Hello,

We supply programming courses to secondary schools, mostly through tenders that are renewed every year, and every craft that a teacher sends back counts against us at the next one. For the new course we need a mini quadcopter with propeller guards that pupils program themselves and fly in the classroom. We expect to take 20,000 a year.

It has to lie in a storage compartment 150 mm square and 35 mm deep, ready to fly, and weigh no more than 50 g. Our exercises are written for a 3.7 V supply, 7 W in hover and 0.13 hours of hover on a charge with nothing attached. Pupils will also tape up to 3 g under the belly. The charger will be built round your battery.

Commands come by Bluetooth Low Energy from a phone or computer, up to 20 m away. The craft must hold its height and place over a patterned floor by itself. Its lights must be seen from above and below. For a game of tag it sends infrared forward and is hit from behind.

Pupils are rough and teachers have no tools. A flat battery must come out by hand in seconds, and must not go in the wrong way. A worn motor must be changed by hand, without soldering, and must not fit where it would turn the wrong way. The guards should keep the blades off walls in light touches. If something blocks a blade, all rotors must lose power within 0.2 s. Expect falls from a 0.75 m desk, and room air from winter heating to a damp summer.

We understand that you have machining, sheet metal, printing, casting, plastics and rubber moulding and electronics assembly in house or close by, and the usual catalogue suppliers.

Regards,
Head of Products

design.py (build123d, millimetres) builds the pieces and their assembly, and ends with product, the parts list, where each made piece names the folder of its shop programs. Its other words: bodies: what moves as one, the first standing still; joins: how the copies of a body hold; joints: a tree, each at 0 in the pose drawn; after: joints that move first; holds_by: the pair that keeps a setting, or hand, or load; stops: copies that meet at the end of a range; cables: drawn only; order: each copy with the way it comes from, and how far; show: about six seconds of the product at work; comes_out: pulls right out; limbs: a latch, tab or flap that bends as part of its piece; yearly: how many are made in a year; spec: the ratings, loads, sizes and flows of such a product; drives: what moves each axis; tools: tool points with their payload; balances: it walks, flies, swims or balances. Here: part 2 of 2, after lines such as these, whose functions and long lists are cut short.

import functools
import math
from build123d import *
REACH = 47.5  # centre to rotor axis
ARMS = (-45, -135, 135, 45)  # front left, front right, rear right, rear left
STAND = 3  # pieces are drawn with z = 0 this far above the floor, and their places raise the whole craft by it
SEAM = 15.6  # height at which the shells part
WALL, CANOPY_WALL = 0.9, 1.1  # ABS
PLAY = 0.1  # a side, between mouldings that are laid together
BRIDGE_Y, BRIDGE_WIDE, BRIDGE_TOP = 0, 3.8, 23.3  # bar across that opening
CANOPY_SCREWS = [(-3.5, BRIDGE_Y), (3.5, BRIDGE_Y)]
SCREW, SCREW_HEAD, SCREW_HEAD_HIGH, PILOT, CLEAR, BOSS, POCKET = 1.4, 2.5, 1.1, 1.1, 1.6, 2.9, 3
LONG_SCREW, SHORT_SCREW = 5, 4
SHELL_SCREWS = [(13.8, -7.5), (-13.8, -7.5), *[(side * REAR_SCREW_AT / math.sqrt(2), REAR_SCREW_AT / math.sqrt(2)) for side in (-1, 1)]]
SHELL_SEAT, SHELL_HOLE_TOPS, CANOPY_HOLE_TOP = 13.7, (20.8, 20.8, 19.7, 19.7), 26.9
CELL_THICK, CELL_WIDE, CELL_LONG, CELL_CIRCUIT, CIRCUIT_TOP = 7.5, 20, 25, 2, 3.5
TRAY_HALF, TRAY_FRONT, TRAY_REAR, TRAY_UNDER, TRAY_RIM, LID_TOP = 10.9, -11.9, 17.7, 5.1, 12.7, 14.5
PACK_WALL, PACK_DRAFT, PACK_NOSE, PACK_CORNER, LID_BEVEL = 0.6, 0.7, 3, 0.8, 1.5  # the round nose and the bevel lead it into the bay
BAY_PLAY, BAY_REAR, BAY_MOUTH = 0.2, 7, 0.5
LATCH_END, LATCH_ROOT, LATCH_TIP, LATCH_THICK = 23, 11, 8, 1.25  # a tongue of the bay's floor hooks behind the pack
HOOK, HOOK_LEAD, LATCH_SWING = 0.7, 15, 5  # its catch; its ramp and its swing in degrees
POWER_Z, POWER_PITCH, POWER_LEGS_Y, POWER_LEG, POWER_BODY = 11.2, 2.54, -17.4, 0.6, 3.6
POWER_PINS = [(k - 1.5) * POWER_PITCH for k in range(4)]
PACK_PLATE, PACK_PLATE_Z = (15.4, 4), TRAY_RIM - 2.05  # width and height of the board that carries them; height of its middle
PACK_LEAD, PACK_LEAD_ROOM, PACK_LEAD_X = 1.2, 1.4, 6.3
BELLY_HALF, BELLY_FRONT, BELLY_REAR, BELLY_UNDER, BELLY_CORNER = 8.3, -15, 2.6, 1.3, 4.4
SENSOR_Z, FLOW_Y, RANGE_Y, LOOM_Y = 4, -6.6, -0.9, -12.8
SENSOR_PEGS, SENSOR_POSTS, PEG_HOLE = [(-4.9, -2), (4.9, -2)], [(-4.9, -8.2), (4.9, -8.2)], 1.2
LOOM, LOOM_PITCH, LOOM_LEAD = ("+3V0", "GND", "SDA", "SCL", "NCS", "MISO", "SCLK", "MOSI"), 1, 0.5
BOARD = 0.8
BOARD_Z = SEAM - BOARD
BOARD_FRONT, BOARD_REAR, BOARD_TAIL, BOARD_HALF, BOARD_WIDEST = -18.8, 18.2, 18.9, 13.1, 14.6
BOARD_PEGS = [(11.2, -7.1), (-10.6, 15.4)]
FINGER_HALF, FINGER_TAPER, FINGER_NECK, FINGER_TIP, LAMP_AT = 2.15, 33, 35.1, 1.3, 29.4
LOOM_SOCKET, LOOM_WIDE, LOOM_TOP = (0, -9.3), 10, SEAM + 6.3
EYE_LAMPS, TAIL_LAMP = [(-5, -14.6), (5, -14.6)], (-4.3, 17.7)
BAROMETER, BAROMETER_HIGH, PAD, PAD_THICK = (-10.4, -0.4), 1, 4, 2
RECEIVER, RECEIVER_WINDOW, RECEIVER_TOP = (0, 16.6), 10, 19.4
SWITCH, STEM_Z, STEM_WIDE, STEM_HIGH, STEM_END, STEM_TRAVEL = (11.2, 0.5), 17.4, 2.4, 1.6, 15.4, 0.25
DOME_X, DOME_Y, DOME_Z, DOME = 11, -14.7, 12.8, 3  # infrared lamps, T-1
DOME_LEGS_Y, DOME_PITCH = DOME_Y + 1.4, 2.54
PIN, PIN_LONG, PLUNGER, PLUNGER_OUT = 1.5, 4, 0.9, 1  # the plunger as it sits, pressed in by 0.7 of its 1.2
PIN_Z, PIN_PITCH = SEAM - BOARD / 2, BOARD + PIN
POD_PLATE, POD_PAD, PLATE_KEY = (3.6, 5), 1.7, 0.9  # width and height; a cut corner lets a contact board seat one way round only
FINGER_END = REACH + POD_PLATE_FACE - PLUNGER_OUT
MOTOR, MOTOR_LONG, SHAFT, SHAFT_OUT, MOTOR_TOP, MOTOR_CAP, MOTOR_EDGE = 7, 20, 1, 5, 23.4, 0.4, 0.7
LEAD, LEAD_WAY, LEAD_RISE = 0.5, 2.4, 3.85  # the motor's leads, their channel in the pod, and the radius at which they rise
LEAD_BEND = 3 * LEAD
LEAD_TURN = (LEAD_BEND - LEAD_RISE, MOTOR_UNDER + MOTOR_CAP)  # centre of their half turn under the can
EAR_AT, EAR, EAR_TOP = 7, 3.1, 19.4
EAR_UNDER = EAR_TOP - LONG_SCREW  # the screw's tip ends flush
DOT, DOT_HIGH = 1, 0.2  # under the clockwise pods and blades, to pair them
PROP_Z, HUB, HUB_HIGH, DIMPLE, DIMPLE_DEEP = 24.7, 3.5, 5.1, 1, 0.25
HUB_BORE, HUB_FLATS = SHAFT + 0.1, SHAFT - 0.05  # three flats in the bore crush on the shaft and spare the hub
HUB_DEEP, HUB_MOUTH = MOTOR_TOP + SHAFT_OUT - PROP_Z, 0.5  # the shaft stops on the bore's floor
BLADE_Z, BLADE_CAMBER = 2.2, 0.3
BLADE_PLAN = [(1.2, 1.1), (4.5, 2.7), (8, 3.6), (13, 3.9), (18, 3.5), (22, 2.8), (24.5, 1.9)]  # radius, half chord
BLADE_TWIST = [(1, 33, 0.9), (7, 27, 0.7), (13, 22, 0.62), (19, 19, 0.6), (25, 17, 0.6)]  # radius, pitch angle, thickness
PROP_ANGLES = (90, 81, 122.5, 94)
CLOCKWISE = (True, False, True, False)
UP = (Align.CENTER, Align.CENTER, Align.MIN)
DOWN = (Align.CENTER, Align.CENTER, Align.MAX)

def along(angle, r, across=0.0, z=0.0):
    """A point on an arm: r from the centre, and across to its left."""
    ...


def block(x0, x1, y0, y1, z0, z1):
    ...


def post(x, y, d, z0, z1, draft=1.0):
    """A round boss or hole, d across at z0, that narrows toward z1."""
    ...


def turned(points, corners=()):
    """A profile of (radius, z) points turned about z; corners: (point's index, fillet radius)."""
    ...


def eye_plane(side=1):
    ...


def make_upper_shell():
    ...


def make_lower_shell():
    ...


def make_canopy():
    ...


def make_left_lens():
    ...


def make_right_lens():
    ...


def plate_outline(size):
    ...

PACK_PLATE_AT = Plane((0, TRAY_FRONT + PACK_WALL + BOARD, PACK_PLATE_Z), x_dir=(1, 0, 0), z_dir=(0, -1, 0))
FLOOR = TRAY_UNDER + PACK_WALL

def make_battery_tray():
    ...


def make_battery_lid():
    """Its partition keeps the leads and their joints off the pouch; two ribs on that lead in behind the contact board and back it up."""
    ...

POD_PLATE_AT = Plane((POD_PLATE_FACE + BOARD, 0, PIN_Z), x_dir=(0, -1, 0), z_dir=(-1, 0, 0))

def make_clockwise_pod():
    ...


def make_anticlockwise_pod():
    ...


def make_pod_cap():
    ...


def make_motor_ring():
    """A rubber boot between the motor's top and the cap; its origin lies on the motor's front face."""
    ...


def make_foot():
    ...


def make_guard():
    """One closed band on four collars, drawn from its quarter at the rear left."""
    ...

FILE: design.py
def blade_slab(hand, over, under=None):
    """The twisted, cambered sheet that a blade is cut from, between two shares of its thickness; without under, all that lies below."""
    sections = []
    for r, pitch, thick in BLADE_TWIST:
        slope = hand * math.tan(math.radians(pitch))
        line = lambda share: [Vector(r, y, BLADE_Z + slope * y - BLADE_CAMBER * ((y / 4) ** 2 - 0.3) + share * thick * math.hypot(1, slope)) for y in (-4.5, 0, 4.5)]
        top, low = line(over), [Vector(r, y, -3) for y in (-4.5, 0, 4.5)] if under is None else line(under)
        sections.append(Wire([Edge.make_spline(top, parameters=[0, 1, 2]), Edge.make_line(top[2], low[2]),
                              Edge.make_spline(low[::-1], parameters=[0, 1, 2]), Edge.make_line(low[0], top[0])]))
    return Solid.make_loft(sections)


def propeller(hand):
    """hand 1 lifts when it turns anticlockwise, seen from above."""
    with BuildPart() as prop:
        with BuildSketch(Plane.XY.offset(-2)) as plan:
            with BuildLine():
                edges = [Spline(*[(r, side * c) for r, c in BLADE_PLAN]) for side in (1, -1)]
                for end in (0, 1):
                    Line(edges[0] @ end, edges[1] @ end)
            make_face()
            fillet(plan.vertices().group_by(Axis.X)[-1], 1.7)
        extrude(amount=9)
        add(blade_slab(hand, 0.5, -0.5), mode=Mode.INTERSECT)
        add(prop.part.rotate(Axis.Z, 180))
        add(turned([(0, 0), (HUB / 2, 0), (HUB / 2, HUB_HIGH - 1.5), (HUB / 2 - 0.15, HUB_HIGH - 0.6), (0.85, HUB_HIGH), (0, HUB_HIGH)], [(2, 2), (3, 0.8)]).rotate(Axis.Z, 90))
        with BuildSketch():
            Circle(HUB_BORE / 2)
            RegularPolygon(HUB_FLATS / 2, 3, major_radius=False, mode=Mode.INTERSECT)
        extrude(amount=HUB_DEEP, mode=Mode.SUBTRACT)
        Cone(HUB_BORE / 2 + 0.25, HUB_FLATS / 2 - 0.05, HUB_MOUTH, align=UP, mode=Mode.SUBTRACT)
        add(post(0, 0, DIMPLE, HUB_HIGH, HUB_HIGH - DIMPLE_DEEP, 20), mode=Mode.SUBTRACT)
    return prop.part


def make_anticlockwise_propeller():
    return propeller(1)


def make_clockwise_propeller():
    with BuildPart() as prop:
        add(mirror(propeller(1), Plane.XZ, mode=Mode.PRIVATE))
        add([post(side * BLADE_PLAN[1][0], 0, DOT + 0.2, BLADE_Z + 0.1, BLADE_Z - 0.45 - DOT_HIGH, 10) for side in (1, -1)])
    return prop.part


# ---------------------------------------------------------------- boards

def main_outline():
    """Corners of the main board, anticlockwise from the nose; the front screws pass through notches."""
    screw_x, screw_y = SHELL_SCREWS[0]
    edge = [(FINGER_TAPER, FINGER_HALF), (FINGER_NECK, FINGER_TIP), (FINGER_END, FINGER_TIP)]
    tip = [(r, -v) for r, v in edge] + edge[::-1]
    finger = lambda a, start, end: [tuple(along(a, r, v))[:2] for r, v in ((start, -FINGER_HALF), *tip, (end, FINGER_HALF))]
    notch = [(BOARD_WIDEST, screw_y - 0.85), (screw_x - 0.85, screw_y - 0.85), (screw_x - 0.85, screw_y + 0.85), (BOARD_WIDEST, screw_y + 0.85)]
    left = [(5.6, BOARD_FRONT), (9, -15.8), *finger(ARMS[0], 20.2, BOARD_WIDEST * math.sqrt(2) - FINGER_HALF), *notch, (BOARD_WIDEST, -4), (BOARD_HALF, -1.5),
            *finger(ARMS[3], BOARD_HALF * math.sqrt(2) - FINGER_HALF, 20.6), (9.5, BOARD_REAR), (6.4, BOARD_REAR), (5.4, BOARD_TAIL)]
    return left + [(-x, y) for x, y in left[::-1]]


MAIN_HOLES = [(x, y, 1.7) for x, y in SHELL_SCREWS[2:]] + [(x, y, PEG_HOLE) for x, y in BOARD_PEGS]
MAIN_PINS = [*[(x, POWER_LEGS_Y, POWER_LEG + 0.3) for x in POWER_PINS], *[(side * DOME_X + s * DOME_PITCH / 2, DOME_LEGS_Y, 0.9) for side in (-1, 1) for s in (-1, 1)]]
SENSOR_OUTLINE = [(4.7, -13.7), (6.9, -11.3), (6.9, -1.2), (4.6, 1.2), (-4.6, 1.2), (-6.9, -1.2), (-6.9, -11.3), (-4.7, -13.7)]
SENSOR_HOLES = [(x, y, PEG_HOLE) for x, y in SENSOR_PEGS]
LOOM_PINS = [((k - (len(LOOM) - 1) / 2) * LOOM_PITCH, LOOM_Y, 0.45) for k in range(len(LOOM))]
BOARD_CORNER, PLATE_CORNER = 0.6, 0.2


def board_face(outline, corner):
    with BuildSketch() as face:
        Polygon(*outline, align=None)
        fillet(face.vertices(), corner)
    return face.sketch


def board(outline, holes=(), corner=BOARD_CORNER):
    with BuildPart() as pcb:
        extrude(board_face(outline, corner), amount=BOARD)
        for x, y, d in holes:
            with Locations((x, y, BOARD)):
                Hole(d / 2)
    return pcb.part


def make_main_board():
    return board(main_outline(), MAIN_HOLES + MAIN_PINS)


def make_sensor_board():
    return board(SENSOR_OUTLINE, SENSOR_HOLES + LOOM_PINS)


def make_motor_contact_board():
    return board(plate_outline(POD_PLATE), corner=PLATE_CORNER)


def make_battery_contact_board():
    return board(plate_outline(PACK_PLATE), corner=PLATE_CORNER)


def make_barometer_pad():
    with BuildPart() as pad:
        with BuildSketch():
            RectangleRounded(PAD, PAD, 0.5)
        extrude(amount=PAD_THICK)
    return pad.part


# ---------------------------------------------------------------- bought parts

def make_motor_can():
    """The front face lies on z = 0."""
    with BuildPart() as can:
        Cylinder(MOTOR / 2, MOTOR_LONG, align=DOWN)
        fillet(can.edges().group_by(Axis.Z)[-1], MOTOR_EDGE)
        Cylinder(1.25, 0.5, align=UP)  # front bush
        with Locations((0, 0, -MOTOR_LONG)):
            Cylinder(MOTOR / 2 - 0.5, MOTOR_CAP, align=UP, mode=Mode.SUBTRACT)  # the brush cap lies inside the rim
        with Locations((0, 0, 0.5)):
            Hole(SHAFT / 2 + 0.03, MOTOR_LONG - 2.5)
    return can.part


def make_motor_shaft():
    with BuildPart() as shaft:
        with Locations((0, 0, SHAFT_OUT)):
            Cylinder(SHAFT / 2, SHAFT_OUT + MOTOR_LONG - 3, align=DOWN)
        chamfer(shaft.edges().group_by(Axis.Z)[-1], 0.1)
    return shaft.part


def screw(long):
    with BuildPart() as part:
        add(turned([(0, -long), (0.3, -long), (SCREW / 2, 0.8 - long), (SCREW / 2, 0), (SCREW_HEAD / 2, 0), (SCREW_HEAD / 2, SCREW_HEAD_HIGH), (0, SCREW_HEAD_HIGH)], [(5, 0.55)]))
        with Locations((0, 0, SCREW_HEAD_HIGH)):
            for angle in (0, 90):
                Box(1.5, 0.35, 0.6, rotation=(0, 0, angle), align=DOWN, mode=Mode.SUBTRACT)
    return part.part


def make_long_screw():
    return screw(LONG_SCREW)


def make_short_screw():
    return screw(SHORT_SCREW)


def make_cell():
    """The pouch with its protection circuit toward -y; the origin lies under its rear end."""
    with BuildPart() as cell:
        Box(CELL_WIDE, CELL_LONG, CELL_THICK, align=(Align.CENTER, Align.MAX, Align.MIN))
        fillet(cell.edges().filter_by(Axis.Y), 1.6)
        chamfer(cell.faces().sort_by(Axis.Y)[-1].edges(), 0.5)
        add(block(-8, 8, -CELL_LONG - CELL_CIRCUIT, -CELL_LONG + 0.5, 0.5, CIRCUIT_TOP))
    return cell.part


def make_battery_connector():
    """Four angled spring pins in a row; the origin lies between their legs, on the board's underside. The plungers are drawn as they sit, pressed in by 1 of their 1.4"""
    level, tips = POWER_Z - BOARD_Z, TRAY_FRONT + PACK_WALL - POWER_LEGS_Y - POWER_BODY
    with BuildPart() as connector:
        add(block(-2 * POWER_PITCH, 2 * POWER_PITCH, -0.6, POWER_BODY, level - 1.2, 0))
        with Locations(*[(x, 0, 0) for x in POWER_PINS]):
            Cylinder(POWER_LEG / 2, BOARD + 0.7, align=UP)
            with Locations(Plane((0, POWER_BODY, level), z_dir=(0, 1, 0))):
                add(turned([(0, 0), (PIN / 2, 0), (PIN / 2, 1.4), (PLUNGER / 2, 1.4), (PLUNGER / 2, tips), (0, tips)], [(4, 0.3)]))
    return connector.part


def make_spring_pin():
    """It lies on z = 0 and points to +x; the origin lies under its barrel's mouth. The plunger is drawn as it sits"""
    with BuildPart() as pin:
        Box(PIN_LONG, PIN, PIN, align=(Align.MAX, Align.CENTER, Align.MIN))
        chamfer(pin.edges().filter_by(Axis.X), 0.3)
        with Locations(Plane((0, 0, PIN / 2), z_dir=(1, 0, 0))):
            add(turned([(0, 0), (PLUNGER / 2, 0), (PLUNGER / 2, PLUNGER_OUT), (0, PLUNGER_OUT)], [(2, 0.3)]))
    return pin.part


def make_sensor_socket():
    """JST BM08B-SRSS-TB: the plug is pressed in from above, between two keyways."""
    half = LOOM_WIDE / 2
    with BuildPart() as socket:
        Box(LOOM_WIDE, 2.9, 4.25, align=UP)
        add(block(0.8 - half, half - 0.8, -0.85, 1.05, 1.3, 4.25), mode=Mode.SUBTRACT)
        add(block(0.45 - half, half - 0.45, -0.45, 0.2, 1.3, 4.25), mode=Mode.SUBTRACT)
    return socket.part


def make_sensor_plug():
    """JST SHR-08V-S, as it sits in its socket."""
    half = LOOM_WIDE / 2 - 0.78
    with BuildPart() as plug:
        add(block(-half, half, -0.85, 1.05, 1.3, 4.25))
        add(block(-half - 0.25, half + 0.25, -0.4, 0.15, 1.6, 4.25))  # the ribs that key it
        add(block(-4.5, 4.5, -1.4, 1.4, 4.25, LOOM_TOP - SEAM))
    return plug.part


def make_infrared_receiver():
    """Vishay Heimdall package, lying on its side: both lenses look toward +y."""
    with BuildPart() as receiver:
        Box(6.8, 2.2, 3, align=UP)
        with Locations((-1.6, 0.9, 1.6), (1.6, 0.9, 1.6)):
            Sphere(1.2)
    return receiver.part


def chip(long, wide, high):
    with BuildPart() as part:
        Box(long, wide, high, align=UP)
    return part.part


def make_lamp():
    return chip(2.2, 2, 0.85)


def make_tail_lamp():
    return chip(1, 0.5, 0.5)


def make_barometer():
    return chip(2.5, 2, BAROMETER_HIGH)


def make_range_sensor():
    with BuildPart() as sensor:
        Box(4.4, 2.4, 1, align=UP)
        with Locations((-1.5, 0, 1), (1.5, 0, 1)):
            Hole(0.25, 0.2)  # sender and receiver
    return sensor.part


def make_flow_sensor():
    with BuildPart() as sensor:
        Box(6, 6, 1.5, align=UP)
        Cylinder(1.8, 2.3, align=UP)  # lens barrel
        with Locations((0, 0, 2.3)):
            Hole(0.9, 0.3)
    return sensor.part


def make_infrared_lamp():
    """It looks toward -y; the origin lies behind its flange, and its legs are bent up into the board."""
    with BuildPart() as lamp:
        add(turned([(0, 0), (1.9, 0), (1.9, 0.8), (DOME / 2, 0.8), (DOME / 2, 5.2), (0, 5.2)], [(4, DOME / 2 - 0.05)]).rotate(Axis.X, 90))
        legs = DOME_LEGS_Y - DOME_Y
        for x in (-DOME_PITCH / 2, DOME_PITCH / 2):
            add(block(x - 0.25, x + 0.25, 0, legs + 0.25, -0.25, 0.25))
            add(block(x - 0.25, x + 0.25, legs - 0.25, legs + 0.25, 0, SEAM + 0.4 - DOME_Z))
    return lamp.part


def stem(start, end, play=0.0):
    with BuildPart() as part:
        with BuildSketch(Plane.YZ.offset(start)):
            with Locations((0, STEM_Z - SEAM)):
                RectangleRounded(STEM_WIDE + 2 * play, STEM_HIGH + 2 * play, 0.6)
        extrude(amount=end - start)
    return part.part


def make_switch():
    """A side-push switch whose stem points to +x."""
    with BuildPart() as switch:
        Box(2.6, 4.5, 3.3, align=UP)
        add(stem(-0.3 - STEM_TRAVEL, 2, 0.03), mode=Mode.SUBTRACT)
    return switch.part


def make_switch_stem():
    with BuildPart() as part:
        add(stem(-0.3, STEM_END - SWITCH[0]))
        fillet(part.faces().sort_by(Axis.X)[-1].edges(), 0.3)
    return part.part


# ---------------------------------------------------------------- places

FRAME = Location((0, 0, STAND))
PODS = [Location(along(a, REACH, z=STAND), (0, 0, a)) for a in ARMS]
MOTORS = [pod * Location((0, 0, MOTOR_TOP)) for pod in PODS]
PROPS = [Location(along(a, REACH, z=STAND + PROP_Z), (0, 0, turn)) for a, turn in zip(ARMS, PROP_ANGLES)]
ARM_LAMPS = [Location(along(a, LAMP_AT, z=STAND + z), (0, 0, a)) * Rotation(flip, 0, 0) for z, flip in ((SEAM, 0), (BOARD_Z, 180)) for a in ARMS]
SPRING_PINS = [Location(along(a, FINGER_END, z=STAND + z), (0, 0, a)) * Rotation(flip, 0, 0) for z, flip in ((SEAM, 0), (BOARD_Z, 180)) for a in ARMS]
CELL_REAR = TRAY_REAR - PACK_WALL - PLAY

if __name__ == "__main__":
    clockwise_pod, anticlockwise_pod, pod_cap, motor_ring, foot = make_clockwise_pod(), make_anticlockwise_pod(), make_pod_cap(), make_motor_ring(), make_foot()
    can, shaft, clockwise, anticlockwise = make_motor_can(), make_motor_shaft(), make_clockwise_propeller(), make_anticlockwise_propeller()
    long_screw, short_screw, lamp, infrared_lamp = make_long_screw(), make_short_screw(), make_lamp(), make_infrared_lamp()
    spring_pin, motor_contact_board = make_spring_pin(), make_motor_contact_board()
    assembly = Compound(children=[
        FRAME * make_lower_shell(),  # Lower shell-1
        FRAME * make_upper_shell(),  # Upper shell-1
        FRAME * make_canopy(),  # Canopy-1
        FRAME * eye_plane(1).location * make_left_lens(),  # Left eye lens-1
        FRAME * eye_plane(-1).location * make_right_lens(),  # Right eye lens-1
        *[place * clockwise_pod for place in PODS[0::2]],  # Clockwise pod
        *[place * anticlockwise_pod for place in PODS[1::2]],  # Anticlockwise pod
        *[place * pod_cap for place in PODS],  # Pod cap
        *[place * foot for place in PODS],  # Foot
        *[place * motor_ring for place in MOTORS],  # Motor ring
        *[place * can for place in MOTORS[0::2]],  # Clockwise motor
        *[place * can for place in MOTORS[1::2]],  # Anticlockwise motor
        *[place * shaft for place in MOTORS[0::2]],  # Clockwise motor shaft
        *[place * shaft for place in MOTORS[1::2]],  # Anticlockwise motor shaft
        *[place * POD_PLATE_AT.location * motor_contact_board for place in PODS],  # Motor contact board
        *[place * clockwise for place in PROPS[0::2]],  # Clockwise propeller
        *[place * anticlockwise for place in PROPS[1::2]],  # Anticlockwise propeller
        FRAME * make_guard(),  # Guard-1
        *[place * Location((EAR_AT, 0, EAR_UNDER), (180, 0, 0)) * long_screw for place in PODS],  # Pod screw
        *[FRAME * Location((x, y, SHELL_SEAT), (180, 0, 0)) * long_screw for x, y in SHELL_SCREWS],  # Shell screw
        *[FRAME * Location((x, y, BRIDGE_TOP - WALL), (180, 0, 0)) * short_screw for x, y in CANOPY_SCREWS],  # Canopy screw
        FRAME * Location((0, 0, BOARD_Z)) * make_main_board(),  # Main board-1
        *[place * spring_pin for place in SPRING_PINS],  # Spring pin
        *[place * lamp for place in ARM_LAMPS],  # Arm LED
        *[FRAME * Location((x, y, SEAM)) * lamp for x, y in EYE_LAMPS],  # Eye LED
        FRAME * Location((*TAIL_LAMP, SEAM), (0, 0, 90)) * make_tail_lamp(),  # Tail LED-1
        *[FRAME * Location((x, DOME_Y, DOME_Z)) * infrared_lamp for x in (-DOME_X, DOME_X)],  # Infrared LED
        FRAME * Location((*RECEIVER, SEAM)) * make_infrared_receiver(),  # Infrared receiver-1
        FRAME * Location((*SWITCH, SEAM)) * make_switch(),  # Switch-1
        FRAME * Location((*SWITCH, SEAM)) * make_switch_stem(),  # Switch button-1
        FRAME * Location((*BAROMETER, SEAM)) * make_barometer(),  # Barometer-1
        FRAME * Location((*BAROMETER, SEAM + BAROMETER_HIGH)) * make_barometer_pad(),  # Barometer pad-1
        FRAME * Location((0, POWER_LEGS_Y, BOARD_Z)) * make_battery_connector(),  # Battery connector-1
        FRAME * Location((*LOOM_SOCKET, SEAM)) * make_sensor_socket(),  # Sensor socket-1
        FRAME * Location((*LOOM_SOCKET, SEAM)) * make_sensor_plug(),  # Sensor plug-1
        FRAME * Location((0, 0, SENSOR_Z)) * make_sensor_board(),  # Sensor board-1
        FRAME * Location((0, FLOW_Y, SENSOR_Z), (0, 180, 0)) * make_flow_sensor(),  # Flow sensor-1
        FRAME * Location((0, RANGE_Y, SENSOR_Z), (0, 180, 0)) * make_range_sensor(),  # Range sensor-1
        FRAME * make_battery_tray(),  # Battery tray-1
        FRAME * make_battery_lid(),  # Battery lid-1
        FRAME * Location((0, CELL_REAR, FLOOR)) * make_cell(),  # Cell-1
        FRAME * PACK_PLATE_AT.location * make_battery_contact_board(),  # Battery contact board-1
    ])


# ---------------------------------------------------------------- the product

ROTORS = ("front left", "front right", "rear right", "rear left")
PODS_NAMED, MOTORS_NAMED, SHAFTS, PROPELLERS = ([f"{way} {piece}-{n}" for n in (1, 2) for way in ("Clockwise", "Anticlockwise")] for piece in ("pod", "motor", "motor shaft", "propeller"))
FOUR = (1, 2, 3, 4)
BLACK = "#1d1d1f plastic"
MOTOR_NAMES = {way: f"coreless motor 7 x 20, shaft 1, 3.7 V, 45000 rpm, 1 ohm, 1.4 A, {way.lower()}" for way in ("Clockwise", "Anticlockwise")}
SWITCH_NAME = "tactile switch 4.5 x 2.6 x 3.3, side push, long stem, 3.4 N, 12 V 50 mA"
PACK = ["Battery tray-1", "Battery lid-1", "Cell-1", "Battery contact board-1"]


def screw_entry(long):
    return {"bought": f"thread-forming pan head screw {SCREW} x {long} for plastics", "material": "steel", "finish": "blackened steel",
            "threads": [{"male": True, "d": SCREW, "pitch": -0.45, "from": [0, 0, 0], "to": [0, 0, -long]}]}


def copies(name, count=4):
    return [f"{name}-{n + 1}" for n in range(count)]


def put(names, way=(0, 0, 1), travel=20):
    return {"put": [names] if isinstance(names, str) else names, "from": list(way), "travel": travel}


def motor_lead(k, side, colour):
    """From the brush cap, round under the can and up beside it, to the pad on that side of the contact board's back. Rows: x in the pod, across, height, way along the arm, way up."""
    turn = [(LEAD_TURN[0] + LEAD_BEND * math.cos(t), 0.3, LEAD_TURN[1] - LEAD_BEND * math.sin(t), -math.sin(t), -math.cos(t)) for t in (n * math.pi / 4 for n in range(5))]
    rows = [*turn, (-LEAD_RISE, 0.4, 11.5, 0, 1), (POD_PLATE_AT.origin.X + LEAD / 2, 0.6, PIN_Z, 0, 1)]
    return {"d": LEAD, "finish": f"{colour} pvc", "through": [["frame", list(along(ARMS[k], REACH + x, -side * v, STAND + z)), list(along(ARMS[k], dx, 0, dz))] for x, v, z, dx, dz in rows]}


def sensor_lead(k, colour):
    """Out of the belly, under the battery connector, up round the main board's nose and over into the plug. Rows: share of the pitch, y, height, way to the rear, way up."""
    y = LOOM_SOCKET[1]
    rows = [(1, LOOM_Y, SENSOR_Z + BOARD, 0, 1), (0.9, LOOM_Y, 7.3, 0, 1), (0.8, LOOM_Y - 2, 9.3, -1, 0), (0.65, -17.3, 9.3, -1, 0), (0.55, -19.6, 11.6, 0, 1), (0.55, -19.6, 16, 0, 1),
            (0.6, -16.5, 21.3, 1, 1.2), (0.9, y - 2.1, LOOM_TOP + 2.1, 1, 0), (1, y, LOOM_TOP, 0, -1)]
    return {"d": LOOM_LEAD, "finish": f"{colour} pvc", "through": [["frame", [share * LOOM_PINS[k][0], at, STAND + z], [0, dy, dz]] for share, at, z, dy, dz in rows]}


def cell_lead(side, colour, rise):
    """From one end of the protection board, up in an arc of three diameters, and across to the far pad of the contact board."""
    y, z, bend = PACK_PLATE_AT.origin.Y + PACK_LEAD_ROOM / 2, FLOOR + CIRCUIT_TOP, 3 * PACK_LEAD
    run = math.sqrt(bend ** 2 - (bend - rise) ** 2)
    rows = [(-PACK_LEAD_X, y, z, bend - rise, run), (run - PACK_LEAD_X, y, z + rise, 1, 0), (POWER_PITCH, y - PLAY, z + rise, 1, 0)]
    return {"d": PACK_LEAD, "finish": f"{colour} silicone", "through": [["battery", [side * x, at, STAND + high], [side * dx, 0, dz]] for x, at, high, dx, dz in rows]}


def spin(turns):
    return {name: 360 * turns * (-1 if clockwise else 1) for name, clockwise in zip(ROTORS, CLOCKWISE)}


product = {
    "name": "Programmable mini quadcopter",
    "yearly": 20000,
    "pieces": {
        "Lower shell": {"folder": "lower_shell", "material": "ABS", "finish": BLACK},
        "Upper shell": {"folder": "upper_shell", "material": "ABS", "finish": BLACK},
        "Canopy": {"folder": "canopy", "material": "ABS", "finish": BLACK},
        "Left eye lens": {"folder": "left_lens", "material": "PC", "finish": "#f0324b plastic"},
        "Right eye lens": {"folder": "right_lens", "material": "PC", "finish": "#f0324b plastic"},
        "Clockwise pod": {"folder": "clockwise_pod", "material": "PA6", "finish": BLACK},
        "Anticlockwise pod": {"folder": "anticlockwise_pod", "material": "PA6", "finish": BLACK},
        "Pod cap": {"folder": "pod_cap", "material": "PA6", "finish": BLACK},
        "Foot": {"folder": "foot", "material": "silicone", "finish": "#d8452c plastic"},
        "Motor ring": {"folder": "motor_ring", "material": "silicone", "finish": "#e8501f plastic"},
        "Clockwise propeller": {"folder": "clockwise_propeller", "material": "PA6", "finish": "#2b2c2c plastic"},
        "Anticlockwise propeller": {"folder": "anticlockwise_propeller", "material": "PA6", "finish": "#2b2c2c plastic"},
        "Guard": {"folder": "guard", "material": "PA6", "finish": BLACK},
        "Battery tray": {"folder": "battery_tray", "material": "PA6", "finish": "#3a3531 plastic"},
        "Battery lid": {"folder": "battery_lid", "material": "PA6", "finish": "#3a3531 plastic"},
        "Battery contact board": {"folder": "battery_contact_board", "material": "FR4", "finish": "green"},
        "Motor contact board": {"folder": "motor_contact_board", "material": "FR4", "finish": "green"},
        "Main board": {"folder": "main_board", "material": "FR4", "finish": "black"},
        "Sensor board": {"folder": "sensor_board", "material": "FR4", "finish": "green"},
        "Barometer pad": {"folder": "barometer_pad", "material": "foam", "finish": "dark grey foam"},
        **{f"{way} motor": {"bought": name, "material": "steel, nickel plated", "finish": "nickel", "grams": 2.9} for way, name in MOTOR_NAMES.items()},
        **{f"{way} motor shaft": {"bought": name, "material": "stainless steel", "finish": "steel", "grams": 0.18} for way, name in MOTOR_NAMES.items()},
        "Pod screw": screw_entry(LONG_SCREW),
        "Shell screw": screw_entry(LONG_SCREW),
        "Canopy screw": screw_entry(SHORT_SCREW),
        "Spring pin": {"bought": "spring-loaded contact pin, horizontal SMD, barrel 1.5 x 4, stroke 1.2, 0.8 N, 4 A", "material": "brass, gold plated", "finish": "gold", "grams": 0.05},
        "Sensor socket": {"bought": "board socket JST SH BM08B-SRSS-TB, 8 poles, 1 mm, 1 A", "material": "nylon", "finish": "white plastic", "grams": 0.15},
        "Sensor plug": {"bought": "crimp plug JST SH SHR-08V-S, 8 poles, 1 mm, 1 A", "material": "nylon", "finish": "white plastic", "grams": 0.1},
        "Arm LED": {"bought": "RGB LED WS2812B-2020-V6, 3.3 V 15 mA", "material": "epoxy", "finish": "#ff2a1a plastic", "grams": 0.01},
        "Eye LED": {"bought": "RGB LED WS2812B-2020-V6, 3.3 V 15 mA", "material": "epoxy", "finish": "#ff2a1a plastic", "grams": 0.01},
        "Tail LED": {"bought": "LED 0402, green, 2.1 V 20 mA", "material": "epoxy", "finish": "#19d45a plastic", "grams": 0.001},
        "Infrared LED": {"bought": "infrared LED 3 mm, 940 nm, 1.3 V 50 mA, dark lens", "material": "epoxy", "finish": "#101014 plastic", "grams": 0.08},
        "Infrared receiver": {"bought": "infrared receiver TSOP75238TR, side view, 38 kHz, 3 V 0.4 mA", "material": "epoxy", "finish": "#101014 plastic", "grams": 0.08},
        "Switch": {"bought": SWITCH_NAME, "material": "nylon", "finish": "steel", "grams": 0.08},
        "Switch button": {"bought": SWITCH_NAME, "material": "nylon", "finish": BLACK, "grams": 0.02},
        "Barometer": {"bought": "barometer chip BMP280, 3 V", "material": "steel", "finish": "steel", "grams": 0.01},
        "Flow sensor": {"bought": "optical flow sensor PMW3901MB-TXQT with lens LN03-ZSZ, SPI, 2 V 9 mA", "material": "epoxy", "finish": "black plastic", "grams": 0.15},
        "Range sensor": {"bought": "infrared range sensor VL53L0X, 3 V 19 mA", "material": "epoxy", "finish": "black plastic", "grams": 0.02},
        "Battery connector": {"bought": "battery connector, 4 spring-loaded contact pins, 2.54 mm, angled, through-hole, stroke 1.4, 0.8 N and 5 A a pin",
                              "material": "nylon", "finish": "black plastic", "grams": 0.45},
        "Cell": {"bought": "lithium polymer pouch cell 752025, 3.7 V, 300 mAh, 25C, with protection board and thermistor",
                 "material": "foil pouch, lithium polymer", "finish": "silver foil", "grams": 7.7},
    },
    "bodies": {
        "frame": ["Lower shell-1"],
        **{f"{name} rotor": [shaft, prop] for name, shaft, prop in zip(ROTORS, SHAFTS, PROPELLERS)},
        "battery": PACK,
        "button": ["Switch button-1"],
    },
    "joins": [
        *[[f"{side} eye lens-1", "Canopy-1", "glue"] for side in ("Left", "Right")],
        *[[name, "Lower shell-1", "snap"] for name in PODS_NAMED],  # a pod pulls off by hand, with its motor
        *[[name, holder, "press"] for names in (MOTORS_NAMED, copies("Foot")) for name, holder in zip(names, PODS_NAMED)],
        *[[prop, shaft, "press"] for prop, shaft in zip(PROPELLERS, SHAFTS)],
        *[["Guard-1", name, "press"] for name in PODS_NAMED],  # the tight collar also clicks over the pod's beads
        *[[name, "Main board-1", "solder"] for name in (*copies("Spring pin", 8), *copies("Arm LED", 8), *copies("Eye LED", 2), *copies("Infrared LED", 2),
                                                        "Tail LED-1", "Infrared receiver-1", "Switch-1", "Barometer-1", "Battery connector-1", "Sensor socket-1")],
        ["Sensor plug-1", "Sensor socket-1", "press"],  # held by the socket's spring contacts, and unplugs
        ["Barometer pad-1", "Barometer-1", "glue"],  # only its rim is sticky, and is pressed down onto the board round the chip, clear of the port
        ["Flow sensor-1", "Sensor board-1", "solder"], ["Range sensor-1", "Sensor board-1", "solder"],
        ["Sensor board-1", "Lower shell-1", "glue"],  # two drops of a rubbery glue that peels off
        ["Cell-1", "Battery tray-1", "glue"],  # double-sided tape
        ["Battery lid-1", "Battery tray-1", "weld"],  # ultrasonic, along the rim; the bead that melts is not drawn
    ],
    "joints": [
        *[{"name": name, "type": "hinge", "on": "frame", "moves": f"{name} rotor", "at": list(along(a, REACH, z=STAND + MOTOR_TOP)), "axis": [0, 0, 1]} for name, a in zip(ROTORS, ARMS)],
        {"name": "battery", "type": "slide", "on": "frame", "moves": "battery", "at": [0, 0, STAND + POWER_Z], "axis": [0, 1, 0], "range": [0, 36], "comes_out": True,
         "after": {"latch": LATCH_SWING}, "holds_by": ["Lower shell-1", "Battery tray-1"]},
        {"name": "button", "type": "slide", "on": "frame", "moves": "button", "at": [STEM_END, SWITCH[1], STAND + STEM_Z], "axis": [-1, 0, 0], "range": [0, STEM_TRAVEL]},
    ],
    "limbs": [{"name": "latch", "of": "Lower shell-1", "box": [[-LATCH_ROOT / 2 - 1, BAY_REAR + PLAY, TRAY_UNDER - 2], [LATCH_ROOT / 2 + 1, LATCH_END + 1, STAND + TRAY_UNDER + 1]],
               "at": [0, BAY_REAR, STAND + TRAY_UNDER - LATCH_THICK / 2], "axis": [-1, 0, 0], "range": [0, LATCH_SWING]}],
    "stops": [{"joint": "battery", "at": 0, "between": ["Battery tray-1", "Lower shell-1"]}],
    # Direct drive, 0.77 mN m an ampere. Hover: 16,400 rpm, 0.55 mN m, 0.85 A and 10 g a rotor. Full power, at the controller's limit of 3.2 V: 22,500 rpm, 1 mN m, 1.4 A and 18 g.
    # Each motor is driven one way only, the one in which its propeller lifts; the joints turn both ways
    "drives": [{"joint": name, "by": [motor, shaft], "rated": 0.0007, "peak": 0.001, "speed": 135000, "brake": False} for name, motor, shaft in zip(ROTORS, MOTORS_NAMED, SHAFTS)],
    "tools": [{"on": "Lower shell-1", "at": [0, BELLY_REAR, STAND + BELLY_UNDER], "payload_kg": 0.003}],
    "balances": True,
    # Rails
    #   VBAT: the cell, 3.7 V (4.2 full), 2 A in hover, held to 6 A of its 7.5, by its two leads, the pack's contact board and connector J1 (two pins a pole, 10 A).
    #     Main switch Q6 (P-channel, 8 A, 10 milliohm) follows J1, and a resistor holds it open. Button SW1 closes it until U1 runs; then watchdog timer U6 holds it closed,
    #     and lets go within 50 ms of U1's last pulse. U1 pulses only from the loop that checks the motors' current, and stops after a long press or five idle minutes.
    #     With Q6 open, it and the cell's protection board take 10 microamperes at most. That board cuts the cell off when it is shorted, flat or hot.
    #   +3V0: regulator U4 from VBAT, 3.0 V, 80 mA of 500.
    #   +2V0: regulator U3 of the sensor board from +3V0, 9 mA, for the flow sensor's core.
    # Loads
    #   Motors 1 to 4: VBAT; low-side transistors Q1 to Q4 (5 A) with flywheel diodes (2 A); tracks along the fingers to spring pins J2 to J5 (4 A),
    #     the pod's contact board, and two leads each. Unlimited, a motor would take 2 A running and 3.7 A blocked, so each side's two motors return through
    #     a shunt of 10 milliohm (R13, R14) that U1 reads. It ramps the duty, caps it at 3.2 V a motor (1.4 A running, 2.9 A blocked) and holds each side to 2.8 A.
    #     A side that takes 0.3 A more than its duties explain, for 0.1 s, has a blocked rotor, and all four gates go off: 1 J reaches the winding.
    #   Arm and eye LEDs: VBAT, one data chain from controller U1. Tail LED: VBAT. Infrared LEDs: VBAT through Q5. Receiver U5 (+3V0) and button SW1: inputs of U1.
    #   Gyroscope with accelerometer U2, barometer U3: +3V0, I2C. Range sensor (+3V0, I2C) and flow sensor (+3V0 and +2V0, SPI): by eight leads to plug J6.
    #   Radio: U1, through a pi network to aerial AE1, a kind that stands on the ground plane, which screens it from the cell's foil.
    #   No brakes or encoders. Stop: a radio command, a lost link or a blocked rotor turns all four gates off; resistors hold them low during reset.
    "cables": [
        *[motor_lead(k, side, colour) for k in range(4) for side, colour in zip((1, -1), ("red", "blue") if CLOCKWISE[k] else ("white", "black"))],
        *[sensor_lead(k, colour) for k, colour in enumerate(("red", "black", "yellow", "green", "blue", "white", "orange", "grey"))],
        cell_lead(1, "red", 2.7), cell_lead(-1, "black", 1.2),
    ],

    # A motor and the cell are soldered to their contact boards on the bench, and go in with them from above.
    # The sensor leads stand up at the nose, 20 mm over the rim, while the controller is laid in; their plug is then pressed in from above.
    "order": [
        *[{"group": f"drive {n}", "steps": [
            {"put": [holder]}, put(f"Foot-{n}", travel=25), put([motor, shaft, f"Motor contact board-{n}"]),
            put(f"Motor ring-{n}", travel=8), put(f"Pod cap-{n}", travel=13), put(f"Pod screw-{n}", (0, 0, -1))]} for n, holder, motor, shaft in zip(FOUR, PODS_NAMED, MOTORS_NAMED, SHAFTS)],
        {"group": "sensors", "steps": [{"put": ["Sensor board-1"]}, put(["Flow sensor-1", "Range sensor-1"], (0, 0, -1), 5)]},
        {"group": "controller", "steps": [
            {"put": ["Main board-1"]}, put([*copies("Arm LED"), *copies("Spring pin"), *copies("Eye LED", 2), "Tail LED-1", "Barometer-1", "Infrared receiver-1", "Sensor socket-1"], travel=5),
            put(["Switch-1", "Switch button-1"], travel=5), put([*copies("Arm LED", 8)[4:], *copies("Spring pin", 8)[4:]], (0, 0, -1), 6),
            put([*copies("Infrared LED", 2), "Battery connector-1"], (0, 0, -1), 6), put("Barometer pad-1", travel=5)]},
        {"group": "top", "steps": [
            {"put": ["Canopy-1"]}, put("Left eye lens-1", -eye_plane(1).z_dir, 5), put("Right eye lens-1", -eye_plane(-1).z_dir, 5),
            put("Upper shell-1", (0, 0, -1)), put(copies("Canopy screw", 2), (0, 0, -1))]},
        {"group": "pack", "steps": [{"put": ["Battery tray-1"]}, put(["Cell-1", "Battery contact board-1"], travel=12), put("Battery lid-1", travel=8)]},
        {"put": ["Lower shell-1"]}, put("@sensors"), put("@controller"), put("Sensor plug-1", travel=5), put("@top"), put(copies("Shell screw"), (0, 0, -1)),
        *[put(f"@drive {n}", along(a, 1), 10) for n, a in zip(FOUR, ARMS)],
        put(PROPELLERS, travel=8), put("Guard-1", (0, 0, -1), 33), put("@pack", (0, 1, 0), 40),
    ],
    "show": [{"light": True, "seconds": 0.5}, {"move": spin(2), "seconds": 1.5}, {"move": spin(12), "seconds": 3, "steady": True}, {"move": spin(14), "seconds": 1.5}],
    "spec": {"size": [133, 133, 33], "grams": 42, "volts": 3.7, "watts": 7, "run_hours": 0.13},
}
